**Background**

A firm rents out small robot cells, with collaborative arms and gantries, to workshops that load machines and sort parts. It needs its own electric parallel jaw gripper with two fingers. Units go from hirer to hirer, get knocked, and are refitted by people who don't know them. The firm's technicians overhaul them between hires with hand tools. It will take 800 a year.

**Goals**

- Total stroke 50 mm, shared equally by the jaws; 50 N at each fingertip, held without a time limit.
- Carry 0.5 kg by friction alone, at a coefficient of 0.2 and a safety factor of 4.
- Open fully within 1 s.
- Keep hold of the part when power is cut.
- Let a trapped part or hand be freed without power, with a common hand tool, in either mounting.
- Let hirers fit their own fingers.

**Constraints**

- Supply 24 V ±10 %, at most 1.2 A (29 W). Control by RS-485, Modbus RTU. One four-core cable carries both.
- At most 100 mm along the jaw travel, including the cable entry, 50 mm across and 160 mm high to the fingertips.
- At most 850 g without the cable.
- A fingertip withstands 150 N pushed along its length toward the body.
- Sideways play at the fingertips at most 0.2 mm in total.
- Dry indoor use, IP20.
- Side mounting on the firm's brackets: four M3 screws on 54 x 26 mm, and two 3 mm pins 54 mm apart, midway between the screw rows.
- End mounting on its wrist plates: four M3 screws on a 30 mm square, and two 3 mm pins 30 mm apart on a centre line.
- Works cost about 250 dollars.

# The design

## What the grip asks of the drive

Two faces at friction 0.2 hold 2 x 0.2 x 50 = 20 N. Divided by 4, that is 5 N, or 0.5 kg. So 50 N a jaw is just enough.

The fingertip force acts about 38 mm above the slides and tries to tip each jaw. The drive must overcome the friction from that tipping, so the slides must be long.

The other cases are 150 N down on one fingertip, and a jam in which one jaw takes the whole motor torque.

## Long slides in a short body

| Choice | Taken | Rejected, and why |
|---|---|---|
| Jaw layout | two racks side by side, one pinion between them | two carriages in line on a left-and-right screw: too short |
| Slides | steel racks in milled T-slots | bought ball guides: two more precision units against the cost aim |
| Holding without power | planetary gear and spring brake | worm gear: too much loss |
| Drive position | upright, in line with the pinion | motor beside the gear: needs one more gear stage, to save height that the brief allows |

In line, even a body that uses all 100 mm leaves each carriage 50 - 25 = 25 mm. With end pressures centred two thirds of that length apart, each end carries 38.5/16.7 = 2.3 times the grip. At friction 0.2 a grip of 50 N then needs a push of 96 N. Side by side, each rack is 46.5 long and the figure is 1.24. Rack and stroke together take 71.5 mm, so they stay within a body 75 long.

A worm of the same ratio at 40 % efficiency would need 0.022 x 0.7/0.4 = 0.039 N m from the motor, above its peak of 0.03.

## Motor, gear and pinion

| Item | Needed | Given |
|---|---|---|
| Push on each rack | about 82 N: 1.5 x 50, plus 7 for the tooth's side force | 0.022 x 71 x 0.7 / 2 / 0.006 = 91 N |
| Opening, 25 mm a jaw | 1 s | 3,200/71 = 45 rpm at radius 6: 28 mm/s, 0.9 s |
| Motor voltage | 0.044 x 335 rad/s + 0.5 A x 8 ohm = 18.7 V | 21.6 V at the lowest supply |
| Holding torque at the pinion | 1.09 N m, the full drive | brake 0.02 x 71 = 1.42 N m |

The 91 N leaves at least 54 N at the fingertip.

The pinion has 24 teeth of module 0.5. In a jam at peak torque one mesh takes 1.49/0.006 = 248 N. The root stress is 248/(4.7 x 0.5 x 0.34) = 310 MPa, so the teeth are case hardened.

With its side force the tooth load is 264 N, and it overhangs the reducer's bearings. A 6800 bearing on the hub, just under the teeth, carries 264 x 18.1/11.5 = 415 N. I allow for 440 N, against a static rating of 840 N. The bearing stands 1.5 out of the guide plate and centres the drive adapter, so one ring aligns head and drive.

## Keeping the fingertips steady

The slots are 11 x 5.5 with a neck of 5. As milled, they leave each rack 0.04 of play in height and at the neck. Hard anodising takes 0.025 of that, and each rack is ground to run in its own slot with 0.015. Across a flange 9.4 wide, that tilts the tip by 0.015/9.4 x 49 = 0.08 mm each way, and the neck adds 0.015 in all.

The lips over the racks are 3.5 thick. With 150 N on a fingertip, 9.5 from the slot's centre, the finger's foot sees 150 x 7 = 1,050 N mm where it is 4 thick and 14.8 wide. That gives 27 MPa, low for 6061-T6.

A hardened pin in each slot floor ends the opening. The pads meeting end the closing.

## Power cuts and hand release

The brake closes only when power goes. When power returns, the controller keeps it closed until a command to home comes over RS-485, so a part held through the cut stays held. In normal holding the motor keeps its current, so the jaws follow a part that settles.

For release, a screwdriver passes a 3.2 hole through base and board and turns the slotted rotor shaft against the brake. Each turn opens the jaws by 2 x 2π x 6/71 = 1.06 mm. The hole takes the centre line, so the angle sensor sits 6.2 off the axis, beside a ring magnet.

## Materials and processes at 800 a year

A casting die would be spread over few pieces, and every seat would still need milling. All body pieces are therefore milled from flat bar. In steel, the roughly 0.4 kg of frame would weigh 1.2 kg and break the mass limit alone.

| Piece | Material | Process | What that asks of the shape |
|---|---|---|---|
| Housing | 6061-T6 | milled, anodised | bays open downward, corner radius 8.5 |
| Guide plate | 6061-T6 | milled, hard anodised | slots run right through |
| Base | 6061-T6 | milled, anodised | pockets from two sides only |
| Fingers (2) | 6061-T6 | milled, hard anodised | one piece used twice |
| Racks (2) | 42CrMo4 | milled, toothed, hardened, ground | one piece used twice |
| Pinion | 16MnCr5 | turned, broached, hobbed, case hardened | hub ground for its bearing |
| Drive adapter | 6061-T6 | milled | both centring bores in one holding |
| Magnet holder | brass C360 | turned | seat and bore in one chucking |
| Control board | FR4 | etched, reflowed | flat in the housing's underside |
| Thermal pad | silicone | die-cut | 2 thick, squeezed to 1.6 |
| Label | PET | die-cut | rounded corners |

Bought parts are the gear motor, brake and its hub, bearing, magnet, connectors, lamp and light pipe, gland, dowels and screws.

## Walls that take the brackets

The motor, 32 across, gets a bay 36 wide, which leaves walls of 3, or 2.5 under the grooves in the faces. The bracket screws are 27 from the centre, where the bay narrows to 24 and the walls are 9 thick. Holes drilled 7 deep leave 2 there. Both wide faces carry the pattern.

## One cable, short leads

The cable enters through an M12 gland in the end wall, and nothing runs to the jaws. Three plugs with 4, 5 and 2 pins can't be swapped. They fit the board's underside and are joined with the base off, so the leads need no long loops. The board has reverse-supply and surge protection, because hirers wire it themselves.

## Building and overhauling it

1. Fit brake hub, magnet holder, magnet and brake to the motor; then adapter, pinion and bearing to the reducer.
2. Screw this drive under the guide plate. Push both racks up to the pinion and wind them in together; they are timed when both tails come flush at once.
3. Fit gland and cable, lower the head into the housing, and drive four screws from inside.
4. Screw in the board, plug in the leads and close the base. Dowels out of symmetry let head and base go on one way only.
5. Dowel and screw on the fingers, then calibrate.

Overhaul runs backwards from the base, with hand tools, as far as the drive. Pinion, brake hub and magnet holder are bonded to their shafts, so they, the adapter and the pinion's bearing are changed together with the gear motor. Fingers come off from outside with two screws each.

## Check against the brief

The model does not yet include one change needed before release: a second way to turn the rotor. To be worked out is a wheel on the rear shaft that a hand tool turns through an end wall, which neither mounting covers. Brake and board are only 4.6 apart, and the magnet sits there, so shaft and housing must grow within the 15.5 of height that the brief leaves. The wheel must also let the brake come off at overhaul.

| Target | Verdict |
|---|---|
| Stroke 50 mm | met: 2 x 25 |
| 50 N a jaw, without a time limit | to be tested: 54 N worked out; winding estimated 35 K over the room |
| 0.5 kg by friction | to be tested with the grip: 50 N is just enough; see the turning limit below |
| Open in 1 s | to be tested: 0.9 s without run-up |
| Holds when power is cut | to be tested: the brake holds 1.42 against 1.09 N m, but the grip may slacken while it closes |
| Release in either mounting | **missed** on a wrist plate, which covers the hole; where hands can reach the jaws, mount it by a wide face. Before release it needs a second way to turn the rotor with a common hand tool, from a side that neither mounting covers |
| Own fingers | met: two M2.5 and a dowel on each jaw |
| 24 V, 1.2 A | met: about 16 W at peak, 0.74 A at 21.6 V |
| RS-485, Modbus RTU, one cable | cable and RS-485 circuit met; Modbus RTU to be tested |
| 100 x 50 x 160 mm | met: 86.4 with the gland, 42 and 144.5 |
| 850 g | met by estimate: 680 to 730 g; to be weighed |
| 150 N on a fingertip | to be tested: 27 MPa in the foot |
| Play 0.2 mm | to be tested: about 0.17 worked out |
| IP20 | met: the widest openings, the slot ends, are 11 x 5.5, too small for the 12.5 mm probe; the slots have no wipers, so grit gets in |
| Both mounting patterns | met: M3 on 54 x 26 with pin holes 54 apart in each wide face, M3 on 30 x 30 with pin holes 30 apart in the base |
| 250 dollars | not costed, which must be done at 800 a year before release; served by plain slots, a bought gear motor, and one rack and one finger each used twice |

These weak spots stay open. I have to ask the firm whether its hirers can work with them, and have no answer yet:

- The jaws close at a quarter of their speed, to soften contact. A full closing takes 3.5 s, so users should open only as far as the part needs.
- The bare pads resist only about 0.06 N m of turning about the jaw travel, by estimate. A 0.5 kg part held 12 mm from its centre of mass turns; with the factor of 4, shaped fingers are needed beyond 3 mm.
- Homing runs to the open stops, so it lets go of a part held through a power cut. That is why it waits for a command, which the hirer's program has to send after each power-up, once the part is supported or set down. If the command comes too early, the part falls. Unless the firm can rule that out, the gripper needs a sensor that knows the jaws' position at power-up, which isn't in the model.

design.py (build123d, millimetres) builds the pieces and their assembly, and ends with product, the parts list, where each made piece names the folder of its shop programs. Its other words: bodies: what moves as one, the first standing still; joins: how the copies of a body hold; joints: a tree, each at 0 in the pose drawn; stops: copies that meet at the end of a range; couples: gears, screws, belts and cables; cables: drawn only; order: each copy with the way it comes from, and how far; show: about six seconds of the product at work; yearly: how many are made in a year; spec: the ratings, loads, sizes and flows of such a product; drives: what moves each axis; tools: tool points with their payload; unit: two parts of one bought reducer or screw. Part 1 of 2:

FILE: design.py
"""Electric parallel gripper: a geared brushless motor turns one pinion between two racks in T-slots."""

import math

from build123d import *


# Body: base, housing and guide plate share one outline
BODY_L, BODY_W, CORNER_R = 75, 42, 3
BASE_H, HOUSING_H, GUIDE_H = 7.5, 80, 14
HEAD_Z = BASE_H + HOUSING_H
EDGE, SEAM, LEAD_IN, MOUTH = 0.5, 0.3, 0.4, 0.2  # chamfers: outer edges, seams, pilots, small holes

# Threads (ISO metric) and dowels (ISO 8734)
PITCH = {2: 0.4, 2.5: 0.45, 3: 0.5, 12: 1.5}
CLEARANCE = {2: 2.2, 2.5: 2.9, 3: 3.4}
HEADS = {2: (3.8, 2, 1.5), 2.5: (4.5, 2.5, 2), 3: (5.5, 3, 2.5)}  # ISO 4762: across, high, key
DRILL_PAST, REAM_STOCK = 1, 0.2  # a pilot hole runs past its thread or reamed length, and is under the reamer's size
DOWEL_L, DOWEL_IN, SLIP_DEPTH = 8, 4.5, 4
JAW_DOWEL, JAW_DOWEL_HOLE = 2, 2.02  # bonded in the rack, sliding in the finger
BODY_DOWEL, DOWEL_PRESS, DOWEL_SLIP = 2.5, 2.48, 2.53  # pressed in housing and adapter, sliding in plate and base

# Housing; heights count from its underside
MOTOR_BAY, END_BAY, BAY_R = (44, 36), (65, 24), 8.5
DECK_T = 5.5  # it closes the end bays
MOUNT_X, MOUNT_PITCH, MOUNT_DEPTH = 27, 26, 6
LOCATE_D, LOCATE_SLOT, LOCATE_DEPTH = 3, 4, 5
GROOVE_W, GROOVE_DEPTH, GROOVE_X = 1.2, 0.5, 14
BRACKET_BACK, BRACKET_END, BRACKET_H, BRACKET_R = 20.5, 33.7, 60, 4  # the C-shaped grooves
GLAND_Z, WINDOW_Z, WINDOW_D, WINDOW_HOLE = 25, 7, 4, 3
PINHOLE_Z, PINHOLE_D, PINHOLE_YS = 2.2, 1, (-5.5, 0, 5.5)
LABEL, LABEL_R, LABEL_T, LABEL_Z = (32, 21), 2, 0.1, 46.5
END_WALL = (BODY_L - END_BAY[0]) / 2
PLATE_SCREWS = [(i * 27, j * 6) for i in (-1, 1) for j in (-1, 1)]  # each has room for a screw-holding sleeve 9 across
BASE_SCREWS = [(i * 33, j * 16.5) for i in (-1, 1) for j in (-1, 1)]
PLATE_DOWELS, BASE_DOWELS = [(-30, -17.5), (28, 17.5)], [(-34, -10.5), (34, 8.5)]  # out of symmetry, so that head and base go on one way only
BODY_THREAD = 7  # depth of the threads for the base screws

# Guide plate
SLOT_Y, SLOT_W, SLOT_H, NECK_W, FLOOR_T, RIM = 9.5, 11, 5.5, 5, 5, 0.8
LIP_EDGE = 0.3  # chamfer under the lips; it clears the inside corners of the ground racks
PINION_BEARING = (10, 19, 5)  # 6800: bore, outside, width; 840 N static, against 440 N when one jaw takes the peak torque alone
PINION_ROOM, BEARING_IN, BEARING_FLOAT = 13.6, 3.5, 0.1  # the rest of the bearing stands out and centres the drive adapter
STOP_D, STOP_HOLE, STOP_L, STOP_X = 3, 2.98, 8, 8
STOP_PINS = [(side * STOP_X, side * SLOT_Y) for side in (-1, 1)]

# Racks and pinion
STROKE = 25  # of each jaw
MODULE, TEETH, PRESSURE_ANGLE, BACKLASH = 0.5, 24, 20, 0.05  # backlash comes off each of the two
PITCH_R, TOOTH_PITCH = MODULE * TEETH / 2, math.pi * MODULE
PINION_W, PINION_LEAD, HUB_D, HUB_H = 6.7, 0.5, PINION_BEARING[0], PINION_BEARING[2]  # the hub is ground k5
BOND_GAP, PINION_GAP = 0.03, 0.06  # for retaining compound; the pinion's also takes up what the quench moves
RACK_PLAY = 0.04  # as milled; hard anodising takes 0.025 of it, and each rack is ground to run in its own slot with 0.015
RACK_FLANGE, RACK_NECK = SLOT_H - RACK_PLAY, NECK_W - RACK_PLAY  # the flange guides it in height, the neck sideways
RACK_W, RACK_H, RACK_TAIL, RACK_NOSE = 10.8, 11, -37, 9.5
RACK_Z = HEAD_Z + FLOOR_T + RACK_PLAY / 2
PITCH_Y = SLOT_Y - PITCH_R  # the pitch line, from the rack's middle
RELIEF_PAST, RELIEF_R = 6.5, 2  # the toothed length is set back, and runs past the pinion at the open end of the stroke
GAPS = range(-18, 7)  # tooth gaps, counted from the one on the centre line when shut
STOP_GROOVE_W, STOP_GROOVE_DEPTH = 3.6, 3.3
JAW_X, JAW_PITCH, JAW_THREAD = 1.75, 10, 4.7
JAW_SCREWS = [JAW_X - JAW_PITCH / 2, JAW_X + JAW_PITCH / 2]

# Fingers; heights count from the underside of the foot
FINGER_H, FINGER_W, FINGER_T, LEG_T, PAD_H = 42.5, 12, 5, 5.5, 21.5
CRANK, CRANK_ANGLE, SHOULDER_Z, BEND_R, TIP_R, FINGER_EDGE = 4.5, 30, 23, 5, 2, 0.4
RIB_T, RIB_H, RIB_END, RIB_R = 2, 8, -4, 3.5
FOOT_H, FOOT_END, FOOT_Y, FOOT_R, FOOT_SLANT = 5.5, -6.5, 14, 1.5, 40
SADDLE_W, SADDLE_DEPTH = RACK_NECK + 0.1, 1.5
FINGER_BACK = CRANK + LEG_T
FINGER_Z = RACK_Z + RACK_H - SADDLE_DEPTH

# Drive adapter
ADAPTER, ADAPTER_R, ADAPTER_T, SPIGOT_PLAY = (42, 30), 7, 7.5, 0.03
ADAPTER_SCREWS, ADAPTER_DOWEL = [(i * 17.5, j * SLOT_Y) for i in (-1, 1) for j in (-1, 1)], (-17.5, 0)
REDUCER_CBORE = (5, 4.5)
BEARING_OUT, RING_RELIEF = PINION_BEARING[2] - BEARING_IN, (15, 0.5)  # the relief clears the bearing's inner ring
DRIVE_Z = HEAD_Z - ADAPTER_T
PINION_Z = HEAD_Z - BEARING_OUT

# Gear motor and brake: a three-stage reducer and a brake 28 across, with a flat, housed outer-rotor motor between them
DRIVE_D, REDUCER_L, MOTOR_D, MOTOR_L, BRAKE_L, RATIO = 28, 33, 32, 21, 12, 71
BOSS_D, BOSS_H, BOLT_R, DRIVE_THREAD = 12, 2, 11, 4.5
SHAFT_D, SHAFT_FLAT, SHAFT_L, ROTOR_SHAFT, ROTOR_FLAT, REAR_SHAFT_L, SHAFT_SLOT = 6, 5.5, 17.5, 3, 2.7, 15.6, (0.6, 1.2)
OUTPUT_BEARING, ROTOR_BEARING = (SHAFT_D, 12, 4), (ROTOR_SHAFT, 8, 3)  # MR126 and MR83: bore, outside, width
GEAR_ROOM_D, GEAR_ROOM_L, SUN_D, SUN_L = 23, 23, 5.5, 5
END_BELL, REAR_COVER, CAN_T, BRAKE_PILOT, END_GAP = 2.5, 5, 0.8, 1, 0.5
STATOR_D, STATOR_BORE, STACK_L, WINDING_HEAD, AIR_GAP, BELL_D, BELL_T = 24.4, 10, 8, 1.5, 0.3, 29, 1
BRAKE_BORE, BRAKE_PLATE, DISC_D, DISC_T, DISC_GAP = 11, 1.2, 17, 1.8, 0.15
BRAKE_HUB, BRAKE_HUB_CORNERS, BRAKE_HUB_L, HUB_PLAY = 9, 10.4, 4.75, 0.06  # square; the disc slides on it
REDUCER_SCREWS = [(BOLT_R, 0), (0, BOLT_R), (-BOLT_R, 0), (0, -BOLT_R)]
BRAKE_SCREWS = [(BOLT_R * math.cos(math.radians(a)), BOLT_R * math.sin(math.radians(a))) for a in (60, 180, 300)]
MOTOR_Z = DRIVE_Z - REDUCER_L
BRAKE_Z = MOTOR_Z - MOTOR_L

# Encoder: a ring magnet on the rear shaft, beside the sensor on the control board
MAGNET_D, MAGNET_BORE, MAGNET_H, HOLDER_D, SENSOR_AT = 8, 4, 4, 7.6, (0, 6.2)  # magnet and holder pass through the brake disc
MAGNET_Z = BRAKE_Z - REAR_SHAFT_L
HOLDER_L = REAR_SHAFT_L - BRAKE_HUB_L  # it butts on the brake's hub
RELEASE_D = 3.2  # a 2.5 screwdriver passes base and board, and turns the slotted shaft against the closed brake

# Control board: it is screwed into a recess in the housing's underside, sockets downward
BOARD, BOARD_X, BOARD_R, BOARD_T, BOARD_GAP, BOARD_NOTCH_R = (54, 35), 1, 3, 1.6, 0.5, 1
BOARD_LIFT, BOARD_THREAD = 0.3, 4.5  # it stands clear of the base
BOARD_SCREWS = [(BOARD_X + i * 24, j * 14.5) for i in (-1, 1) for j in (-1, 1)]
BOARD_RECESS = (BOARD[0] + 2 * BOARD_GAP, BOARD[1] + 2 * BOARD_GAP, BOARD_R + BOARD_GAP)
BOARD_Z = BASE_H + BOARD_LIFT
BOARD_TOP = BOARD_Z + BOARD_T
PLUG_WINDOW, PLUG_WINDOW_X = (5.5, 11), -19.2  # the supply plug passes through it; the other two pass the board's end

# Base
BASE_CBORE, HEAD_POCKET = (6, 3.5), (5, 2)  # for its own screws, and over the heads of the board's
WELLS, WELL_R, WELL_DEPTH = {-16: (25, 18), 23: (17, 25)}, 3.5, 5.5  # room for sockets, plugs and leads, by the x of its middle
DRIVER_AT, PAD_SEAT, PAD_SEAT_R, PAD_SEAT_DEPTH = (8.5, 0), (9, 13), 3, 1.3
PAD, PAD_R, PAD_T = (8.4, 12.4), 2.7, 2  # squeezed between its seat and the board
FLANGE_PITCH, FLANGE_THREAD = 30, 5  # four M3 and two 3 H7 for a wrist plate on the grip's axis, which then covers the release hole
FLANGE_SCREWS = [(i * FLANGE_PITCH / 2, j * FLANGE_PITCH / 2) for i in (-1, 1) for j in (-1, 1)]
FLANGE_DOWELS = [(0, j * FLANGE_PITCH / 2) for j in (-1, 1)]

# JST PH side-entry sockets and their plugs (width over the end pins, length, height), lamp and leads
PH_PITCH, PH_SOCKET, PH_PLUG, PH_PROUD, PH_TAIL, PLUG_GRIP = 2, (5.9, 6, 5.5), (3.8, 6.85, 4.5), 2, (2.6, 0.5, 0.25), 0.04
SUPPLY_AT, MOTOR_AT, BRAKE_AT = (-13.5, 0), (24, 4.5), (24, -7.8)  # the mouths, which look toward the nearer end
LAMP_AT, LAMP_PITCH, LAMP_HOLE, LAMP_BODY, LAMP_D, PIN_D, PIN_L = (-25, 0), 2.54, 0.9, (4.6, 4.6, 7.5), 3, 0.6, 3.4
MOTOR_LEADS, BRAKE_LEADS = (MOTOR_D / 2 + 1, 3, MOTOR_Z - 3), (DRIVE_D / 2 + 1, -5, BRAKE_Z - 8.5)  # where they leave their outlets
WIRE_D, WIRE_PITCH, WIRE_BEND = 1.2, 1.3, 3.8

# Cable gland M12 x 1.5, short pattern
GLAND_D, GLAND_THREAD, GLAND_AF, GLAND_HEX, GLAND_NECK = 12, 6, 14, 2.6, 11.6
NUT_START, NUT_HEX, NUT_H, SEAL_D, SEAL_H, CABLE_D = 3, 3.2, 10.6, 8.4, 11.4, 5.2
DOME_D, DOME_R = 13.4, 2.4

# Light pipe
WINDOW_DOME, STEM_D, STEM_L = 1.4, 2.85, 6
BARB_D, BARB_PITCH, BARBS = 3.1, 1, 3

UP = (Align.CENTER, Align.CENTER, Align.MIN)
DOWN = (Align.CENTER, Align.CENTER, Align.MAX)


def underside(z, spots=((0, 0),)):
    """Places on a face that looks down, with x and y as seen from above."""
    return Locations(*[Pos(x, y, z) * Rot(180, 0, 0) for x, y in spots])


def topside(z, spots=((0, 0),)):
    return Locations(*[Pos(x, y, z) for x, y in spots])


def bore(d, depth, lead_in=0.0):
    """A hole into the face at each current location, with a chamfer at its mouth."""
    Cylinder(d / 2, depth, align=DOWN, mode=Mode.SUBTRACT)
    if lead_in:
        Cone(d / 2, d / 2 + lead_in, lead_in, align=DOWN, mode=Mode.SUBTRACT)


def tapped(size, depth):
    bore(size, depth, MOUTH)
    bore(size - PITCH[size], depth + DRILL_PAST)


def reamed(d, depth):
    bore(d, depth, MOUTH)
    bore(round(d - REAM_STOCK, 1), depth + DRILL_PAST)


def pin_row(count, pitch):
    return [(k - (count - 1) / 2) * pitch for k in range(count)]


def face_grooves():
    """Two straight and two C-shaped grooves, about the middle of a wide face."""
    with BuildSketch() as grooves:
        span = BRACKET_END - BRACKET_BACK
        with Locations((BRACKET_END, 0)):
            RectangleRounded(2 * span + GROOVE_W, BRACKET_H + GROOVE_W, BRACKET_R + GROOVE_W / 2)
            RectangleRounded(2 * span - GROOVE_W, BRACKET_H - GROOVE_W, BRACKET_R - GROOVE_W / 2, mode=Mode.SUBTRACT)
            Rectangle(BODY_L, HOUSING_H, align=(Align.MIN, Align.CENTER), mode=Mode.SUBTRACT)
            with GridLocations(0, BRACKET_H, 1, 2):
                Circle(GROOVE_W / 2)
        with Locations((GROOVE_X, 0)):
            Rectangle(GROOVE_W, HOUSING_H)
        mirror(about=Plane.YZ)
    return grooves.sketch


def make_housing():
    with BuildPart() as housing:
        with BuildSketch():
            RectangleRounded(BODY_L, BODY_W, CORNER_R)
        extrude(amount=HOUSING_H)
        with BuildSketch():
            RectangleRounded(*MOTOR_BAY, BAY_R)
            RectangleRounded(*END_BAY, BAY_R)
        extrude(amount=HOUSING_H - DECK_T, mode=Mode.SUBTRACT)
        with BuildSketch(Plane.XY.offset(HOUSING_H)):  # the drive passes through the deck
            RectangleRounded(*MOTOR_BAY, BAY_R)
        extrude(amount=-DECK_T, mode=Mode.SUBTRACT)
        with BuildSketch():  # recess for the control board
            with Locations((BOARD_X, 0)):
                RectangleRounded(*BOARD_RECESS)
        extrude(amount=BOARD_TOP - BASE_H, mode=Mode.SUBTRACT)
        chamfer(housing.faces().sort_by(Axis.Z)[-1].edges(), EDGE)
        chamfer(housing.faces().sort_by(Axis.Z)[0].outer_wire().edges(), SEAM)

        for side in (-1, 1):  # the rear face repeats the front
            face = Plane((0, side * BODY_W / 2, HOUSING_H / 2), x_dir=(-side, 0, 0), z_dir=(0, side, 0))
            extrude(face * face_grooves(), amount=GROOVE_DEPTH, dir=-face.z_dir, mode=Mode.SUBTRACT)
            with Locations(face):
                with GridLocations(2 * MOUNT_X, MOUNT_PITCH, 2, 2):
                    tapped(3, MOUNT_DEPTH)
                with Locations((-MOUNT_X, 0)):
                    reamed(LOCATE_D, LOCATE_DEPTH)
            with BuildSketch(face):
                with Locations((MOUNT_X, 0)):
                    SlotOverall(LOCATE_SLOT, LOCATE_D)
            extrude(amount=-LOCATE_DEPTH, mode=Mode.SUBTRACT)

        with Locations(Plane((-BODY_L / 2, 0, 0), x_dir=(0, -1, 0), z_dir=(-1, 0, 0))):
            with Locations((0, GLAND_Z)):
                bore(GLAND_D, 2 * END_WALL, MOUTH)  # M12 x 1.5, EN 60423
            with Locations((0, WINDOW_Z)):
                bore(WINDOW_HOLE, 2 * END_WALL, MOUTH)
            with Locations(*[(y, PINHOLE_Z) for y in PINHOLE_YS]):
                bore(PINHOLE_D, 2 * END_WALL)

        with topside(HOUSING_H, PLATE_SCREWS):
            bore(CLEARANCE[3], DECK_T)
        with topside(HOUSING_H, PLATE_DOWELS):
            reamed(DOWEL_PRESS, DOWEL_IN)
        with underside(0, BASE_DOWELS):
            reamed(DOWEL_PRESS, DOWEL_IN)
        with underside(0, BASE_SCREWS):
            tapped(3, BODY_THREAD)
        with underside(BOARD_TOP - BASE_H, BOARD_SCREWS):
            tapped(2, BOARD_THREAD)
    return housing.part


def make_guide_plate():
    with BuildPart() as guide:
        with BuildSketch():
            RectangleRounded(BODY_L, BODY_W, CORNER_R)
        extrude(amount=GUIDE_H)
        chamfer(guide.edges().group_by(Axis.Z)[-1], RIM)
        chamfer(guide.edges().group_by(Axis.Z)[0], MOUTH)
        with BuildSketch(Plane.YZ):
            with GridLocations(2 * SLOT_Y, 0, 2, 1):
                with Locations((0, FLOOR_T)):
                    Rectangle(SLOT_W, SLOT_H, align=(Align.CENTER, Align.MIN))
                    Rectangle(NECK_W, GUIDE_H, align=(Align.CENTER, Align.MIN))
                with Locations((0, FLOOR_T + SLOT_H)):
                    Trapezoid(NECK_W + 2 * LIP_EDGE, LIP_EDGE, 45, align=(Align.CENTER, Align.MIN))
                with Locations((0, GUIDE_H)):
                    Polygon((-NECK_W / 2, -SEAM), (NECK_W / 2, -SEAM), (NECK_W / 2 + SEAM, 0), (-NECK_W / 2 - SEAM, 0), align=None)
        extrude(amount=BODY_L, both=True, mode=Mode.SUBTRACT)
        with underside(0):  # the pinion's room opens into both slots
            bore(PINION_ROOM, FLOOR_T + SLOT_H)
            bore(PINION_BEARING[1], BEARING_IN + BEARING_FLOAT, LEAD_IN)  # H7
        with underside(0, ADAPTER_SCREWS + PLATE_SCREWS):
            bore(3, FLOOR_T, MOUTH)
        with underside(0, STOP_PINS):
            bore(STOP_HOLE, FLOOR_T, MOUTH)
        with underside(0, [*PLATE_DOWELS, ADAPTER_DOWEL]):
            reamed(DOWEL_SLIP, SLIP_DEPTH)
    return guide.part


def make_base():
    with BuildPart() as base:
        with BuildSketch():
            RectangleRounded(BODY_L, BODY_W, CORNER_R)
        extrude(amount=BASE_H)
        chamfer(base.edges().group_by(Axis.Z)[0], EDGE)
        chamfer(base.edges().group_by(Axis.Z)[-1], SEAM)
        with BuildSketch(Plane.XY.offset(BASE_H)):
            for x, well in WELLS.items():
                with Locations((x, 0)):
                    RectangleRounded(*well, WELL_R)
        extrude(amount=-WELL_DEPTH, mode=Mode.SUBTRACT)
        with BuildSketch(Plane.XY.offset(BASE_H)):
            with Locations(DRIVER_AT):
                RectangleRounded(*PAD_SEAT, PAD_SEAT_R)
        extrude(amount=-PAD_SEAT_DEPTH, mode=Mode.SUBTRACT)
        with topside(BASE_H, BOARD_SCREWS):
            bore(*HEAD_POCKET)
        with topside(BASE_H, BASE_DOWELS):
            reamed(DOWEL_SLIP, SLIP_DEPTH)
        with underside(0, BASE_SCREWS):
            bore(CLEARANCE[3], BASE_H)
            bore(*BASE_CBORE)
        with underside(0, FLANGE_SCREWS):
            tapped(3, FLANGE_THREAD)
        with underside(0, FLANGE_DOWELS):
            reamed(LOCATE_D, SLIP_DEPTH)
        with underside(0):
            bore(RELEASE_D, BASE_H, LEAD_IN)
    return base.part


def make_rack():
    """x = 0 lies on the gripper's centre line when the jaws are shut; the teeth look along +y.
    Teeth and stop groove run out at the nose: with the fingers off, the pinion winds both racks in or out at the open ends of the slots."""
    length, middle = RACK_NOSE - RACK_TAIL, (RACK_NOSE + RACK_TAIL) / 2
    flank = math.tan(math.radians(PRESSURE_ANGLE))
    half_gap = TOOTH_PITCH / 4 + BACKLASH / 2
    with BuildPart() as rack:
        for width, height, face in ((RACK_W, RACK_FLANGE, 0), (RACK_NECK, RACK_H - RACK_FLANGE, -1)):  # flange, then neck
            with BuildSketch(Plane.XY.offset(RACK_FLANGE if face else 0)) as outline:
                with Locations((middle, 0)):
                    Rectangle(length, width)
                chamfer(outline.vertices(), LEAD_IN)
            extrude(amount=height)
            chamfer(rack.edges().group_by(Axis.Z)[face], SEAM)
        with BuildSketch():
            with Locations((-STROKE - RELIEF_PAST, PITCH_Y + MODULE)):
                RectangleRounded(length, RACK_W, RELIEF_R, align=(Align.MIN, Align.MIN))
            with Locations(*[(k * TOOTH_PITCH, PITCH_Y) for k in GAPS]):
                root, mouth = half_gap - 1.25 * MODULE * flank, half_gap + 1.25 * MODULE * flank
                Polygon((-root, -1.25 * MODULE), (root, -1.25 * MODULE), (mouth, 1.25 * MODULE), (-mouth, 1.25 * MODULE), align=None)
        extrude(amount=RACK_FLANGE, mode=Mode.SUBTRACT)
        with BuildSketch():  # the stop pin ends the opening at the tail of this groove
            with Locations((-STOP_X - STROKE - STOP_D / 2, 0)):
                SlotOverall(length, STOP_GROOVE_W, align=(Align.MIN, Align.CENTER))
        extrude(amount=STOP_GROOVE_DEPTH, mode=Mode.SUBTRACT)
        with topside(RACK_H, [(x, 0) for x in JAW_SCREWS]):
            tapped(2.5, JAW_THREAD)
        with topside(RACK_H, [(JAW_X, 0)]):
            reamed(JAW_DOWEL_HOLE, DOWEL_IN)
    return rack.part


def finger_outline():
    """Corners (x, z, radius) of pad, crank and leg, from the inner heel round to the tip and back."""
    slope, pad = math.tan(math.radians(CRANK_ANGLE)), FINGER_H - PAD_H
    return [(CRANK, 0, 0), (FINGER_BACK, 0, 0), (FINGER_BACK, SHOULDER_Z - (FINGER_BACK - FINGER_T) / slope, BEND_R), (FINGER_T, SHOULDER_Z, BEND_R),
            (FINGER_T, FINGER_H, 0), (0, FINGER_H, 0), (0, pad, BEND_R), (CRANK, pad - CRANK / slope, BEND_R)]


def make_finger():
    """The pad lies on x = 0 and looks along -x; the foot reaches over the slot at -y."""
    half, corners = FINGER_W / 2, finger_outline()
    slant_y = half + (RIB_END - FOOT_END) / math.tan(math.radians(FOOT_SLANT))
    with BuildPart() as foot:
        with BuildSketch() as plan:
            Polygon((FOOT_END, -FOOT_Y), (FINGER_BACK, -FOOT_Y), (FINGER_BACK, FINGER_EDGE - half), (RIB_END, FINGER_EDGE - half),
                    (RIB_END, -half), (FOOT_END, -slant_y), align=None)
            fillet(plan.vertices().group_by(Axis.Y)[0], FOOT_R)
        extrude(amount=FOOT_H)
        chamfer([e for e in foot.edges().group_by(Axis.Z)[-1] if e.center().Y < -SLOT_Y], FINGER_EDGE)
    with BuildPart() as finger:
        with BuildSketch(Plane.XZ) as blade:
            Polygon(*[c[:2] for c in corners], align=None)
            fillet([v for v in blade.vertices() if 0 < v.Y < FINGER_H], BEND_R)
        extrude(amount=half, both=True)
        with BuildSketch(Plane.XZ.offset(half)) as rib:
            Polygon((RIB_END, 0), (CRANK, 0), (CRANK, RIB_H + RIB_R), (CRANK - RIB_R, RIB_H + RIB_R), (CRANK - RIB_R, RIB_H), (RIB_END, RIB_H), align=None)
            with Locations((CRANK - RIB_R, RIB_H + RIB_R)):
                Circle(RIB_R, mode=Mode.SUBTRACT)
        extrude(amount=-RIB_T)
        across = finger.edges().filter_by(Axis.X).group_by(Axis.Z)
        fillet([*across[-1], across[0].sort_by(Axis.Y)[-1]], TIP_R)  # both corners of the tip, and the free heel
        sides = [e for e in finger.edges() if abs(abs(e.center().Y) - half) < 1e-6 and e.bounding_box().max.Z > RIB_H + 1e-3]
        chamfer([e for e in sides if e.bounding_box().size.Z > 1e-3], FINGER_EDGE)
        add(foot.part)
        with Locations((0, -SLOT_Y, 0)):  # the foot straddles the rack's neck
            Box(4 * FINGER_BACK, SADDLE_W, SADDLE_DEPTH, align=UP, mode=Mode.SUBTRACT)
        with topside(FOOT_H, [(x, -SLOT_Y) for x in JAW_SCREWS]):
            bore(CLEARANCE[2.5], FOOT_H)
        with topside(FOOT_H, [(JAW_X, -SLOT_Y)]):
            bore(JAW_DOWEL_HOLE, FOOT_H)
    return finger.part


def tooth_gap():
    """One involute gap of the pinion, half a pitch past the +x axis."""
    alpha = math.radians(PRESSURE_ANGLE)
    base_r, root_r, out_r = PITCH_R * math.cos(alpha), PITCH_R - 1.25 * MODULE, PITCH_R + 1.1 * MODULE

    def flank(r, side):
        roll = math.acos(min(base_r / r, 1))
        half = (TOOTH_PITCH / 2 + BACKLASH) / (2 * PITCH_R) + math.tan(roll) - roll - (math.tan(alpha) - alpha)
        return r * math.cos(math.pi / TEETH + side * half), r * math.sin(math.pi / TEETH + side * half)

    with BuildSketch() as gap:
        with BuildLine():
            for side in (-1, 1):
                Line(flank(root_r, side), flank(base_r, side))
                Spline([flank(base_r + (out_r - base_r) * k / 5, side) for k in range(6)])
            Line(flank(out_r, -1), flank(out_r, 1))
            ThreePointArc(flank(root_r, -1), flank(root_r, 0), flank(root_r, 1))
        make_face()
    return gap.sketch


def d_section(d, over_flat):
    """A shaft or bore with one flat, toward +x."""
    with BuildSketch() as section:
        Circle(d / 2)
        with Locations((over_flat - d / 2, 0)):
            Rectangle(d, d, align=(Align.MIN, Align.CENTER), mode=Mode.SUBTRACT)
    return section.sketch


def make_pinion():
    gap, seat = tooth_gap(), d_section(SHAFT_D + PINION_GAP, SHAFT_FLAT + PINION_GAP)
    with BuildPart() as pinion:
        with BuildSketch(Plane.XZ) as blank:
            Polygon((0, 0), (HUB_D / 2, 0), (HUB_D / 2, HUB_H), (PITCH_R + MODULE, HUB_H), (PITCH_R + MODULE, HUB_H + PINION_W), (0, HUB_H + PINION_W), align=None)
            chamfer([blank.vertices().group_by(Axis.Y)[k].sort_by(Axis.X)[-1] for k in (0, -1)], PINION_LEAD)
        revolve(axis=Axis.Z)
        with BuildSketch(Plane.XY.offset(HUB_H)):
            with PolarLocations(0, TEETH):
                add(gap)
        extrude(amount=PINION_W, mode=Mode.SUBTRACT)
        extrude(seat, amount=HUB_H + PINION_W, mode=Mode.SUBTRACT)
    return pinion.part


def make_drive_adapter():
    with BuildPart() as adapter:
        with BuildSketch():
            RectangleRounded(*ADAPTER, ADAPTER_R)
        extrude(amount=ADAPTER_T)
        chamfer(adapter.edges().group_by(Axis.Z)[0], SEAM)
        with underside(0):
            bore(BOSS_D, ADAPTER_T, LEAD_IN)  # H7, for the reducer's boss
        with topside(ADAPTER_T):
            bore(PINION_BEARING[1], BEARING_OUT, SEAM)  # H7
            bore(RING_RELIEF[0], BEARING_OUT + RING_RELIEF[1])
        with topside(ADAPTER_T, REDUCER_SCREWS):
            bore(CLEARANCE[2.5], ADAPTER_T)
            bore(*REDUCER_CBORE)
        with topside(ADAPTER_T, ADAPTER_SCREWS):
            bore(CLEARANCE[3], ADAPTER_T)
        with topside(ADAPTER_T, [ADAPTER_DOWEL]):
            reamed(DOWEL_PRESS, DOWEL_IN)
    return adapter.part


def make_magnet_holder():
    with BuildPart() as holder:
        Cylinder((MAGNET_BORE - 2 * BOND_GAP) / 2, MAGNET_H, align=UP)
        with Locations((0, 0, MAGNET_H)):
            Cylinder(HOLDER_D / 2, HOLDER_L - MAGNET_H, align=UP)
        chamfer([holder.edges().group_by(Axis.Z)[k][0] for k in (0, -1)], MOUTH)
        with topside(HOLDER_L):
            bore(ROTOR_SHAFT + BOND_GAP, HOLDER_L, SEAM)
    return holder.part


def make_control_board():
    tongue = (END_BAY[0] / 2 - BOARD_GAP, END_BAY[1] - 2 * BOARD_GAP)  # it carries the lamps up to the cable face
    with BuildPart() as board:
        with BuildSketch() as outline:
            with Locations((BOARD_X, 0)):
                RectangleRounded(*BOARD, BOARD_R)
            RectangleRounded(*tongue, BAY_R - BOARD_GAP, align=(Align.MAX, Align.CENTER))
            notches = [v for v in outline.vertices() if abs(v.X - BOARD_X + BOARD[0] / 2) < 1e-6 and abs(v.Y) < tongue[1] / 2]
            fillet(notches, BOARD_NOTCH_R)
            with Locations((PLUG_WINDOW_X, 0)):
                RectangleRounded(*PLUG_WINDOW, BOARD_NOTCH_R, mode=Mode.SUBTRACT)
            Circle(RELEASE_D / 2, mode=Mode.SUBTRACT)
            with Locations(*BOARD_SCREWS):
                Circle(CLEARANCE[2] / 2, mode=Mode.SUBTRACT)
            with Locations(LAMP_AT), GridLocations(0, LAMP_PITCH, 1, 2):
                Circle(LAMP_HOLE / 2, mode=Mode.SUBTRACT)
        extrude(amount=BOARD_T)
    return board.part


def make_thermal_pad():
    with BuildPart() as pad:
        with BuildSketch():
            RectangleRounded(*PAD, PAD_R)
        extrude(amount=PAD_T)
    return pad.part


def make_label():
    with BuildPart() as label:
        with BuildSketch():
            RectangleRounded(*LABEL, LABEL_R)
        extrude(amount=LABEL_T)
    return label.part


# Bought units. The reducer's pieces have their origin on its front face, the motor's and the brake's on theirs.


def make_reducer_case():
    with BuildPart() as case:
        Cylinder(DRIVE_D / 2, REDUCER_L, align=DOWN)
        chamfer(case.edges().filter_by(GeomType.CIRCLE), LEAD_IN)
        Cylinder((BOSS_D - SPIGOT_PLAY) / 2, BOSS_H, align=UP)
        chamfer(case.edges().group_by(Axis.Z)[-1], SEAM)
        with topside(BOSS_H):
            bore(SHAFT_D + 0.4, REDUCER_L)
        with underside(-REDUCER_L):
            bore(GEAR_ROOM_D, GEAR_ROOM_L)
            bore(OUTPUT_BEARING[1], REDUCER_L - 1)
        with topside(0, REDUCER_SCREWS):
            bore(2.5, DRIVE_THREAD)
    return case.part


def make_reducer_output():
    shoulder = PINION_Z - DRIVE_Z
    flat = d_section(SHAFT_D, SHAFT_FLAT)
    with BuildPart() as output:
        with Locations((0, 0, 0.5 - REDUCER_L)):
            Cylinder(GEAR_ROOM_D / 2 - 0.3, GEAR_ROOM_L - 1, align=UP)
            Cylinder(SHAFT_D / 2, REDUCER_L - 0.5 + shoulder, align=UP)
        extrude(Pos(0, 0, shoulder) * flat, amount=SHAFT_L - shoulder)
        chamfer(output.edges().group_by(Axis.Z)[-1], SEAM)
        with underside(-REDUCER_L):
            bore(SUN_D + 0.6, SUN_L + 1.5)
    return output.part


def make_reducer_sun():
    with BuildPart() as sun:
        Cylinder(SUN_D / 2, SUN_L, align=UP)
        Cylinder(ROTOR_SHAFT / 2, SUN_L, align=UP, mode=Mode.SUBTRACT)
    return sun.part


def bearing_ring(size, outer):
    inside, outside, width = size
    middle = inside / 2 + (outside - inside) / 6
    with BuildPart() as ring:
        with BuildSketch():
            Circle(outside / 2 if outer else middle - 0.03)
            Circle(middle if outer else inside / 2, mode=Mode.SUBTRACT)
        extrude(amount=width)
    return ring.part


def make_pinion_bearing_outer():
    return bearing_ring(PINION_BEARING, True)


def make_pinion_bearing_inner():
    return bearing_ring(PINION_BEARING, False)


def make_output_bearing_outer():
    return bearing_ring(OUTPUT_BEARING, True)


def make_output_bearing_inner():
    return bearing_ring(OUTPUT_BEARING, False)


def make_rotor_bearing_outer():
    return bearing_ring(ROTOR_BEARING, True)


def make_rotor_bearing_inner():
    return bearing_ring(ROTOR_BEARING, False)


def make_motor_case():
    """Front flange with the stator's tube, can, and rear cover, whose rim centres the brake."""
    with BuildPart() as case:
        Cylinder(MOTOR_D / 2, MOTOR_L + BRAKE_PILOT, align=DOWN)
        chamfer(case.edges().filter_by(GeomType.CIRCLE), LEAD_IN)
        with Locations(Vector(MOTOR_LEADS) - Vector(0, 0, MOTOR_Z)):  # outlet of the three phases and the winding's thermistor
            Box(4, 5 * WIRE_PITCH + 0.5, 3, align=(Align.MAX, Align.CENTER, Align.CENTER))
        with topside(-END_BELL):
            bore(MOTOR_D - 2 * CAN_T, MOTOR_L - END_BELL - REAR_COVER)
        Cylinder(STATOR_BORE / 2, END_BELL + END_GAP + WINDING_HEAD + STACK_L, align=DOWN)
        bore(ROTOR_BEARING[1], MOTOR_L)
        with underside(-MOTOR_L - BRAKE_PILOT):
            bore(DRIVE_D + SPIGOT_PLAY, BRAKE_PILOT, SEAM)
        with underside(-MOTOR_L, BRAKE_SCREWS):
            bore(2, DRIVE_THREAD)
    return case.part


def make_motor_stator():
    """Laminations with the heads of their winding."""
    length = STACK_L + 2 * WINDING_HEAD
    with BuildPart() as stator:
        Cylinder(STATOR_D / 2 - 1, length, align=DOWN)
        fillet(stator.edges().filter_by(GeomType.CIRCLE), 1)
        with Locations((0, 0, -length / 2)):
            Cylinder(STATOR_D / 2, STACK_L)
        bore(STATOR_BORE, length)
    return stator.part


def make_motor_rotor():
    """A bell lined with magnets, on a shaft whose rear end has a flat and a screwdriver slot."""
    flat = d_section(ROTOR_SHAFT, ROTOR_FLAT)
    rim, back = -END_BELL - WINDING_HEAD, REAR_COVER + END_GAP - MOTOR_L
    with BuildPart() as rotor:
        with Locations((0, 0, rim)):
            Cylinder(BELL_D / 2, rim - back, align=DOWN)
            bore(STATOR_D + 2 * AIR_GAP, rim - back - BELL_T)
        with Locations((0, 0, SUN_L + END_GAP)):
            Cylinder(ROTOR_SHAFT / 2, MOTOR_L + SUN_L + END_GAP, align=DOWN)
        extrude(Pos(0, 0, -MOTOR_L) * flat, amount=-REAR_SHAFT_L)
        chamfer(rotor.edges().group_by(Axis.Z)[0], MOUTH)
        with Locations((0, 0, -MOTOR_L - REAR_SHAFT_L)):
            Box(2 * ROTOR_SHAFT, *SHAFT_SLOT, align=UP, mode=Mode.SUBTRACT)
    return rotor.part


def make_brake_body():
    """Pressure plate, three posts, armature and coil body."""
    with BuildPart() as brake:
        Cylinder(DRIVE_D / 2, BRAKE_L, align=DOWN)
        chamfer(brake.edges().filter_by(GeomType.CIRCLE), SEAM)
        with BuildSketch(Plane.XY.offset(-BRAKE_PLATE)):
            Circle(DRIVE_D / 2)
            with Locations(*BRAKE_SCREWS):
                Circle(2, mode=Mode.SUBTRACT)
        extrude(amount=-DISC_T - 2 * DISC_GAP, mode=Mode.SUBTRACT)
        with Locations(Vector(BRAKE_LEADS) - Vector(0, 0, BRAKE_Z)):  # outlet of the coil's leads
            Box(5, 3.6, 3, align=(Align.MAX, Align.CENTER, Align.CENTER))
        bore(BRAKE_BORE, BRAKE_L)
        with topside(0, BRAKE_SCREWS):
            bore(CLEARANCE[2], BRAKE_L)
    return brake.part


def hub_section(play):
    """A square with turned corners."""
    with BuildSketch() as section:
        Rectangle(BRAKE_HUB + play, BRAKE_HUB + play)
        Circle((BRAKE_HUB_CORNERS + play) / 2, mode=Mode.INTERSECT)
    return section.sketch


def make_brake_hub():
    outside, seat = hub_section(0), d_section(ROTOR_SHAFT + BOND_GAP, ROTOR_FLAT + BOND_GAP)
    with BuildPart() as hub:
        extrude(Pos(0, 0, -END_GAP) * outside, amount=END_GAP - BRAKE_HUB_L)
        chamfer(hub.edges().group_by(Axis.Z)[0], LEAD_IN)
        extrude(seat, amount=-BRAKE_HUB_L, mode=Mode.SUBTRACT)
    return hub.part


def make_brake_disc():
    seat = hub_section(HUB_PLAY)
    with BuildPart() as disc:
        with Locations((0, 0, -BRAKE_PLATE - DISC_GAP)):
            Cylinder(DISC_D / 2, DISC_T, align=DOWN)
        extrude(seat, amount=-BRAKE_HUB_L, mode=Mode.SUBTRACT)
    return disc.part


def make_encoder_magnet():
    with BuildPart() as magnet:
        Cylinder(MAGNET_D / 2, MAGNET_H, align=UP)
        Cylinder(MAGNET_BORE / 2, MAGNET_H, align=UP, mode=Mode.SUBTRACT)
        chamfer(magnet.edges().filter_by(GeomType.CIRCLE), 0.15)
    return magnet.part


def socket(count):
    """A shrouded header with a key slot. It hangs under z = 0, and its mouth lies on x = 0 and looks along +x."""
    pins, (margin, long, high), behind = (count - 1) * PH_PITCH, PH_SOCKET, (Align.MAX, Align.CENTER, Align.MAX)
    with BuildPart() as shroud:
        Box(long, pins + margin, high, align=behind)
        with Locations((0, 0, (PH_PLUG[2] - high) / 2)):
            Box(PH_PLUG[1] - PH_PROUD, pins + PH_PLUG[0], PH_PLUG[2], align=behind, mode=Mode.SUBTRACT)
            Box(PH_PLUG[1] - PH_PROUD, PH_PITCH, high, align=behind, mode=Mode.SUBTRACT)
        with Locations(*[(-long, y, 0) for y in pin_row(count, PH_PITCH)]):
            Box(*PH_TAIL, align=behind)
    return shroud.part


def plug(count):
    """The crimp housing in that header, with its key and a flange to pull it by."""
    pins, (margin, long, high), behind = (count - 1) * PH_PITCH, PH_PLUG, (Align.MAX, Align.CENTER, Align.MAX)
    wall = (PH_SOCKET[2] - high) / 2
    with BuildPart() as housing:
        with Locations((PH_PROUD, 0, -wall)):
            Box(long, pins + margin + PLUG_GRIP, high, align=behind)
            Box(long, PH_PITCH - 0.1, high + wall, align=behind)
            Box(PH_PROUD, pins + margin + 2 * wall, high, align=behind)
        chamfer(housing.edges().group_by(Axis.X)[0], MOUTH)
    return housing.part


def make_supply_socket():
    return socket(4)


def make_supply_plug():
    return plug(4)


def make_motor_socket():
    return socket(5)


def make_motor_plug():
    return plug(5)


def make_brake_socket():
    return socket(2)


def make_brake_plug():
    return plug(2)


def make_status_lamp():
    """A 3 mm LED in a right-angle holder, looking along -x."""
    with BuildPart() as lamp:
        Box(*LAMP_BODY, align=UP)
        with Locations(Pos(0, 0, BASE_H + WINDOW_Z - BOARD_TOP) * Rot(0, -90, 0)):
            Cylinder(LAMP_D / 2, LAMP_BODY[0] / 2 + LAMP_D, align=UP)
        fillet(lamp.edges().sort_by(Axis.X)[0], LAMP_D / 2 - 0.1)
        with GridLocations(0, LAMP_PITCH, 1, 2):
            Cylinder(PIN_D / 2, PIN_L, align=DOWN)
    return lamp.part


def make_lamp_window():
    """A light pipe with a barbed stem, pressed in from outside up to its head; z = 0 is the outer face of the wall."""
    barbs = [(d / 2, -k * BARB_PITCH) for k in range(BARBS, 0, -1) for d in (BARB_D, STEM_D)]
    with BuildPart() as window:
        with BuildSketch(Plane.XZ):
            with BuildLine():
                Polyline((0, WINDOW_DOME), (0, -STEM_L), (STEM_D / 2, -STEM_L), (STEM_D / 2, -(BARBS + 1) * BARB_PITCH), *barbs, (STEM_D / 2, 0), (WINDOW_D / 2, 0))
                TangentArc((0, WINDOW_DOME), (WINDOW_D / 2, 0), tangent=(1, 0))
            make_face()
        revolve(axis=Axis.Z)
    return window.part


def hexagon(z, high):
    """The gland's spanner flats, with turned corners."""
    with BuildPart() as flats:
        with Locations((0, 0, z)):
            Cylinder(GLAND_AF / math.sqrt(3), high, align=UP)
        chamfer(flats.edges().group_by(Axis.Z)[-1], 0.7)
        with BuildSketch(Plane.XY.offset(z)):
            RegularPolygon(GLAND_AF / 2, 6, major_radius=False)
        extrude(amount=high, mode=Mode.INTERSECT)
    return flats.part


def make_gland_body():
    flats = hexagon(0, GLAND_HEX)
    with BuildPart() as body:
        Cylinder(GLAND_D / 2, GLAND_THREAD, align=DOWN)
        chamfer(body.edges().group_by(Axis.Z)[0], 0.7)
        add(flats)
        Cylinder(GLAND_NECK / 2, NUT_START + NUT_HEX, align=UP)
        with topside(NUT_H):
            bore(CABLE_D + 2, NUT_H + GLAND_THREAD)
            bore(SEAL_D, NUT_H - GLAND_HEX)
    return body.part


def make_gland_nut():
    flats = hexagon(NUT_START, NUT_HEX)
    with BuildPart() as nut:
        with Locations((0, 0, NUT_START)):
            Cylinder(DOME_D / 2, NUT_H - NUT_START, align=UP)
        with topside(NUT_H):
            bore(SEAL_D, NUT_H)
        fillet(nut.faces().sort_by(Axis.Z)[-1].outer_wire().edges(), DOME_R)
        add(flats)
        with underside(NUT_START):
            bore(GLAND_NECK, NUT_HEX + 0.3)
    return nut.part


def make_gland_seal():
    with BuildPart() as seal:
        with Locations((0, 0, GLAND_HEX)):
            Cylinder(SEAL_D / 2, SEAL_H - GLAND_HEX, align=UP)
        fillet(seal.edges().group_by(Axis.Z)[-1], SEAL_H - NUT_H)
        Cylinder(CABLE_D / 2, SEAL_H, align=UP, mode=Mode.SUBTRACT)
    return seal.part


def cap_screw(size, length):
    across, high, key = HEADS[size]
    with BuildPart() as screw:
        Cylinder(across / 2, high, align=UP)
        chamfer(screw.edges().group_by(Axis.Z)[-1], high / 10)
        Cylinder(size / 2, length, align=DOWN)
        chamfer(screw.edges().group_by(Axis.Z)[0], 0.12 * size)
        with BuildSketch(Plane.XY.offset(high)):
            RegularPolygon(key / 2, 6, major_radius=False)
        extrude(amount=-0.55 * high, mode=Mode.SUBTRACT)
    return screw.part


def pan_screw(length):
    """ISO 7045 M2, with its cross recess."""
    with BuildPart() as screw:
        Cylinder(2, 1.6, align=UP)
        fillet(screw.edges().group_by(Axis.Z)[-1], 0.8)
        Cylinder(1, length, align=DOWN)
        with Locations((0, 0, 1.6)), PolarLocations(0, 2, angular_range=180):
            Box(2.1, 0.5, 1, align=DOWN, mode=Mode.SUBTRACT)
    return screw.part


def dowel(d, length):
    with BuildPart() as pin:
        Cylinder(d / 2, length, align=UP)
        chamfer(pin.edges().filter_by(GeomType.CIRCLE), MOUTH)
    return pin.part


def make_plate_screw():
    return cap_screw(3, 10)


def make_base_screw():
    return cap_screw(3, 10)


def make_adapter_screw():
    return cap_screw(3, 12)


def make_reducer_screw():
    return cap_screw(2.5, 6)


def make_finger_screw():
    return cap_screw(2.5, 8)


def make_brake_screw():
    return cap_screw(2, 16)


def make_board_screw():
    return pan_screw(5)


def make_jaw_dowel():
    return dowel(JAW_DOWEL, DOWEL_L)


def make_body_dowel():
    return dowel(BODY_DOWEL, DOWEL_L)


def make_stop_pin():
    return dowel(STOP_D, STOP_L)

if __name__ == "__main__":
    flip, sides = Rot(180, 0, 0), (Rot(0, 0, 0), Rot(0, 0, 180))
    cable_face = Location(Plane((-BODY_L / 2, 0, BASE_H), x_dir=(0, -1, 0), z_dir=(-1, 0, 0)))
    supply_port = Pos(*SUPPLY_AT, BOARD_Z) * Rot(0, 0, 180)
    output_seats = [Pos(0, 0, DRIVE_Z - 0.5 - k * (OUTPUT_BEARING[2] + 0.5)) for k in (1, 2)]
    rotor_seats = [Pos(0, 0, MOTOR_Z - ROTOR_BEARING[2] - 0.5), Pos(0, 0, BRAKE_Z + 0.5)]
    rack, finger, pin = make_rack(), make_finger(), make_body_dowel()
    assembly = Compound(children=[
        Pos(0, 0, BASE_H) * make_housing(),  # Housing-1
        Pos(0, 0, HEAD_Z) * make_guide_plate(),  # Guide plate-1
        Pos(0, 0, 0) * make_base(),  # Base-1
        *[side * Pos(0, -SLOT_Y, RACK_Z) * rack for side in sides],  # Rack
        *[side * Pos(0, 0, FINGER_Z) * finger for side in sides],  # Finger
        *[side * Pos(x, -SLOT_Y, FINGER_Z + FOOT_H) * make_finger_screw() for side in sides for x in JAW_SCREWS],  # Finger screw
        *[side * Pos(JAW_X, -SLOT_Y, RACK_Z + RACK_H - DOWEL_IN) * make_jaw_dowel() for side in sides],  # Jaw dowel
        *[Pos(x, y, HEAD_Z - DOWEL_IN) * pin for x, y in PLATE_DOWELS],  # Body dowel
        *[Pos(x, y, BASE_H + DOWEL_IN - DOWEL_L) * pin for x, y in BASE_DOWELS],  # Body dowel
        Pos(*ADAPTER_DOWEL, HEAD_Z - DOWEL_IN) * pin,  # Body dowel-5
        *[Pos(x, y, HEAD_Z) * make_stop_pin() for x, y in STOP_PINS],  # Stop pin
        *[Pos(x, y, HEAD_Z - DECK_T) * flip * make_plate_screw() for x, y in PLATE_SCREWS],  # Plate screw
        *[Pos(x, y, BASE_CBORE[1]) * flip * make_base_screw() for x, y in BASE_SCREWS],  # Base screw
        Pos(0, 0, PINION_Z) * make_pinion(),  # Pinion-1
        Pos(0, 0, PINION_Z) * make_pinion_bearing_outer(),  # Pinion bearing outer-1
        Pos(0, 0, PINION_Z) * make_pinion_bearing_inner(),  # Pinion bearing inner-1
        Pos(0, 0, DRIVE_Z) * make_drive_adapter(),  # Drive adapter-1
        *[Pos(x, y, DRIVE_Z) * flip * make_adapter_screw() for x, y in ADAPTER_SCREWS],  # Adapter screw
        *[Pos(x, y, HEAD_Z - REDUCER_CBORE[1]) * make_reducer_screw() for x, y in REDUCER_SCREWS],  # Reducer screw
        Pos(0, 0, DRIVE_Z) * make_reducer_case(),  # Reducer case-1
        Pos(0, 0, DRIVE_Z) * make_reducer_output(),  # Reducer output-1
        Pos(0, 0, MOTOR_Z + END_GAP) * make_reducer_sun(),  # Reducer sun-1
        *[seat * make_output_bearing_outer() for seat in output_seats],  # Output bearing outer
        *[seat * make_output_bearing_inner() for seat in output_seats],  # Output bearing inner
        Pos(0, 0, MOTOR_Z) * make_motor_case(),  # Motor case-1
        Pos(0, 0, MOTOR_Z - END_BELL - END_GAP) * make_motor_stator(),  # Motor stator-1
        Pos(0, 0, MOTOR_Z) * make_motor_rotor(),  # Motor rotor-1
        *[seat * make_rotor_bearing_outer() for seat in rotor_seats],  # Rotor bearing outer
        *[seat * make_rotor_bearing_inner() for seat in rotor_seats],  # Rotor bearing inner
        Pos(0, 0, BRAKE_Z) * make_brake_body(),  # Brake body-1
        Pos(0, 0, BRAKE_Z) * make_brake_disc(),  # Brake disc-1
        Pos(0, 0, BRAKE_Z) * make_brake_hub(),  # Brake hub-1
        *[Pos(x, y, BRAKE_Z - BRAKE_L) * flip * make_brake_screw() for x, y in BRAKE_SCREWS],  # Brake screw
        Pos(0, 0, MAGNET_Z) * make_magnet_holder(),  # Magnet holder-1
        Pos(0, 0, MAGNET_Z) * make_encoder_magnet(),  # Encoder magnet-1
        Pos(0, 0, BOARD_Z) * make_control_board(),  # Control board-1
        Pos(*DRIVER_AT, BASE_H - PAD_SEAT_DEPTH) * make_thermal_pad(),  # Thermal pad-1
        *[Pos(x, y, BOARD_Z) * flip * make_board_screw() for x, y in BOARD_SCREWS],  # Board screw
        supply_port * make_supply_socket(),  # Supply socket-1
        supply_port * make_supply_plug(),  # Supply plug-1
        Pos(*MOTOR_AT, BOARD_Z) * make_motor_socket(),  # Motor socket-1
        Pos(*MOTOR_AT, BOARD_Z) * make_motor_plug(),  # Motor plug-1
        Pos(*BRAKE_AT, BOARD_Z) * make_brake_socket(),  # Brake socket-1
        Pos(*BRAKE_AT, BOARD_Z) * make_brake_plug(),  # Brake plug-1
        Pos(*LAMP_AT, BOARD_TOP) * make_status_lamp(),  # Status lamp-1
        cable_face * Pos(0, WINDOW_Z) * make_lamp_window(),  # Lamp window-1
        cable_face * Pos(0, GLAND_Z) * make_gland_body(),  # Gland body-1
        cable_face * Pos(0, GLAND_Z) * make_gland_nut(),  # Gland nut-1
        cable_face * Pos(0, GLAND_Z) * make_gland_seal(),  # Gland seal-1
        cable_face * Pos(0, LABEL_Z) * make_label(),  # Label-1
    ])


def copies(name, count):
    return [f"{name}-{k + 1}" for k in range(count)]


def put(names, way, travel):
    return {"put": [names] if isinstance(names, str) else names, "from": way, "travel": travel}


def female(size, spots, z0, z1):
    return [{"male": False, "d": size, "pitch": PITCH[size], "from": [x, y, z0], "to": [x, y, z1]} for x, y in spots]


def leads(colours, outlet, mouth):
    """Wires side by side: they leave their outlet along +x, bend down past the control board, and bend again into their plug."""
    (x0, y0, z0), (x1, y1), out = outlet, mouth, math.copysign(1, mouth[0])
    back, z1 = x1 + out * PH_PROUD, BOARD_Z - PH_SOCKET[2] / 2
    drop, wires = back + out * WIRE_BEND, []
    for colour, close, apart in zip(colours, pin_row(len(colours), WIRE_PITCH), pin_row(len(colours), PH_PITCH)):
        bow = min(drop - x0, z0 - z1 - WIRE_BEND - 1) - 1  # the bow gives the 5 that the plug needs to come out
        points = [((x0, y0 + close, z0), EAST), ((drop - bow, y0 + close, z0), EAST), ((drop, y0 + close, z0 - bow), BELOW),
                  ((drop, (y0 + close + y1 + apart) / 2, z1 + WIRE_BEND), BELOW), ((back, y1 + apart, z1), [-out, 0, 0])]
        wires.append({"d": WIRE_D, "finish": f"{colour} plastic", "through": [["frame", list(p), way] for p, way in points]})
    return wires


ABOVE, BELOW, EAST, WEST = [0, 0, 1], [0, 0, -1], [1, 0, 0], [-1, 0, 0]
MM_PER_DEGREE = math.radians(PITCH_R)
OPEN = STROKE / MM_PER_DEGREE
# The motor has 0.044 N m an ampere and 8 ohms: at 0.5 A it loses 2 W, and its air gap carries 2.8 kPa. Its winding holds the grip 35 K over the room.
MOTOR_TORQUE, MOTOR_PEAK, MOTOR_RPM, EFFICIENCY = 0.022, 0.03, 3200, 0.7  # N m at 0.5 A and at 0.7 A; the three stages pass 70 %
RATED, GRIP = MOTOR_TORQUE * RATIO * EFFICIENCY, 50  # 91 N at each rack; with friction 0.2 in the slots, 54 N reach the fingertip
CABLE_Z, JACKET_END = BASE_H + GLAND_Z, GLAND_THREAD - BODY_L / 2
TOOL_POINT = [0, 0, FINGER_Z + FINGER_H - PAD_H / 2]
GEAR_MOTOR = "flat brushless outer-rotor motor 32 mm with thermistor and slotted rear shaft, 24 V 0.5 A, on a planetary gearbox 28 mm, 71:1, 45 rpm, 1.1 N m"
BRAKE = "spring-applied brake 0.02 N m, 24 V 0.06 A, for a square hub of 9, 28 x 12"
GLAND = "short brass cable gland M12 x 1.5, cable 3 to 6.5 mm"
ROTOR_PARTS = ["Motor rotor-1", "Reducer sun-1", *copies("Rotor bearing inner", 2)]
OUTPUT_PARTS = ["Reducer output-1", *copies("Output bearing inner", 2)]
CASE_PARTS = ["Reducer case-1", "Motor case-1", "Motor stator-1", *copies("Output bearing outer", 2), *copies("Rotor bearing outer", 2)]
LOCKED = [("Plate screw", 4, "Guide plate-1"), ("Adapter screw", 4, "Guide plate-1"), ("Base screw", 4, "Housing-1"), ("Reducer screw", 4, "Reducer case-1"),
          ("Brake screw", 3, "Motor case-1"), ("Board screw", 4, "Housing-1")]
STEEL = {"material": "steel", "finish": "steel"}
PIN_STEEL = {"material": "hardened steel, 60 HRC", "finish": "ground steel"}
NYLON = {"material": "PA6", "finish": "ivory plastic"}

product = {
    "name": "Electric parallel gripper, 50 mm stroke, 24 V, RS-485",
    "yearly": 800,
    "pieces": {
        "Housing": {"folder": "housing", "material": "aluminium 6061-T6", "finish": "#86837c anodised aluminium"},
        "Guide plate": {"folder": "guide_plate", "material": "aluminium 6061-T6", "finish": "#363838 anodised aluminium"},
        "Base": {"folder": "base", "material": "aluminium 6061-T6", "finish": "#363838 anodised aluminium"},
        "Finger": {"folder": "finger", "material": "aluminium 6061-T6", "finish": "#484542 anodised aluminium"},
        "Rack": {"folder": "rack", "material": "alloy steel 42CrMo4", "finish": "blackened steel"},  # bar tempered to 30 HRC, teeth hardened
        "Pinion": {"folder": "pinion", "material": "case-hardening steel 16MnCr5", "finish": "blackened steel"},
        "Drive adapter": {"folder": "drive_adapter", "material": "aluminium 6061-T6", "finish": "aluminium"},
        "Magnet holder": {"folder": "magnet_holder", "material": "brass C360", "finish": "brass"},
        "Control board": {"folder": "control_board", "material": "FR4", "finish": "green plastic"},
        "Thermal pad": {"folder": "thermal_pad", "material": "silicone", "finish": "light blue rubber"},  # soft ceramic-filled gap sheet, 3 W/m K
        "Label": {"folder": "label", "material": "PET", "finish": "white plastic"},
        "Reducer case": {"bought": GEAR_MOTOR, **STEEL, "grams": 58, "threads": female(2.5, REDUCER_SCREWS, 0, -DRIVE_THREAD)},
        "Reducer output": {"bought": GEAR_MOTOR, **STEEL, "grams": 38},
        "Reducer sun": {"bought": GEAR_MOTOR, **STEEL, "grams": 0.6},
        "Output bearing outer": {"bought": GEAR_MOTOR, **STEEL, "grams": 1.1},
        "Output bearing inner": {"bought": GEAR_MOTOR, **STEEL, "grams": 0.7},
        "Motor case": {"bought": GEAR_MOTOR, "material": "aluminium", "finish": "black paint", "grams": 19,
                       "threads": female(2, BRAKE_SCREWS, -MOTOR_L, DRIVE_THREAD - MOTOR_L)},
        "Motor stator": {"bought": GEAR_MOTOR, "material": "electrical steel and copper", "finish": "copper", "grams": 26},
        "Motor rotor": {"bought": GEAR_MOTOR, **STEEL, "grams": 21},
        "Rotor bearing outer": {"bought": GEAR_MOTOR, **STEEL, "grams": 0.4},
        "Rotor bearing inner": {"bought": GEAR_MOTOR, **STEEL, "grams": 0.2},
        "Pinion bearing outer": {"bought": "BEARING 6800"},
        "Pinion bearing inner": {"bought": "BEARING 6800"},
        "Brake body": {"bought": BRAKE, "material": "steel and copper", "finish": "zinc steel", "grams": 30},
        "Brake disc": {"bought": BRAKE, "material": "friction lining", "finish": "brown plastic", "grams": 0.6},
        "Brake hub": {"bought": "square brake hub 9, bore 3 with a flat", **STEEL, "grams": 2.2},
        "Encoder magnet": {"bought": "neodymium ring magnet N42SH, 8 x 4 x 4, magnetised across its diameter", "material": "neodymium", "finish": "chrome", "grams": 1.1},
        "Supply socket": {"bought": "JST PH socket S4B-PH-SM4-TB, side entry, 4 pins, 2 A", **NYLON, "grams": 0.4},
        "Supply plug": {"bought": "JST PH plug PHR-4, 4 pins, 2 A", **NYLON, "grams": 0.2},
        "Motor socket": {"bought": "JST PH socket S5B-PH-SM4-TB, side entry, 5 pins, 2 A", **NYLON, "grams": 0.5},
        "Motor plug": {"bought": "JST PH plug PHR-5, 5 pins, 2 A", **NYLON, "grams": 0.3},
        "Brake socket": {"bought": "JST PH socket S2B-PH-SM4-TB, side entry, 2 pins, 2 A", **NYLON, "grams": 0.3},
        "Brake plug": {"bought": "JST PH plug PHR-2, 2 pins, 2 A", **NYLON, "grams": 0.1},
        "Status lamp": {"bought": "blue LED 3 mm in a right-angle holder, 3 V 5 mA", "material": "PC", "finish": "blue plastic", "grams": 0.3},
        "Lamp window": {"bought": "press-in light pipe for a 3 mm hole, barbed stem 6 long, domed head 4 mm, clear", "material": "PC", "finish": "#a9bcff plastic", "grams": 0.1},
        "Gland body": {"bought": GLAND, "material": "brass", "finish": "nickel-plated", "grams": 7,
                       "threads": [{"male": True, "d": GLAND_D, "pitch": PITCH[GLAND_D], "from": [0, 0, 0], "to": [0, 0, -GLAND_THREAD]}]},
        "Gland nut": {"bought": GLAND, "material": "brass", "finish": "nickel-plated", "grams": 4},
        "Gland seal": {"bought": GLAND, "material": "rubber NBR", "finish": "#8f96a5 rubber", "grams": 0.4},
        "Jaw dowel": {"bought": "hardened dowel pin 2 m6 x 8, steel, ISO 8734", **PIN_STEEL, "grams": 0.2},
        "Body dowel": {"bought": "hardened dowel pin 2.5 m6 x 8, steel, ISO 8734", **PIN_STEEL, "grams": 0.3},
        "Stop pin": {"bought": "hardened dowel pin 3 m6 x 8, steel, ISO 8734", **PIN_STEEL, "grams": 0.4},
        "Finger screw": {"bought": "ISO4762 M2.5x8", "finish": "blackened steel"},
        "Plate screw": {"bought": "ISO4762 M3x10", "finish": "blackened steel"},
        "Base screw": {"bought": "ISO4762 M3x10", "finish": "blackened steel"},
        "Adapter screw": {"bought": "ISO4762 M3x12", "finish": "blackened steel"},
        "Reducer screw": {"bought": "ISO4762 M2.5x6", "finish": "blackened steel"},
        "Brake screw": {"bought": "ISO4762 M2x16", "finish": "blackened steel"},
        "Board screw": {"bought": "ISO7045 M2x5"},
    },
    "bodies": {
        "frame": ["Housing-1"],
        "pinion": ["Pinion-1", "Pinion bearing inner-1", *OUTPUT_PARTS],
        "rotor": [*ROTOR_PARTS, "Brake hub-1", "Brake disc-1", "Magnet holder-1", "Encoder magnet-1"],
        "front jaw": ["Rack-1", "Finger-1", "Finger screw-1", "Finger screw-2", "Jaw dowel-1"],
        "rear jaw": ["Rack-2", "Finger-2", "Finger screw-3", "Finger screw-4", "Jaw dowel-2"],
    },
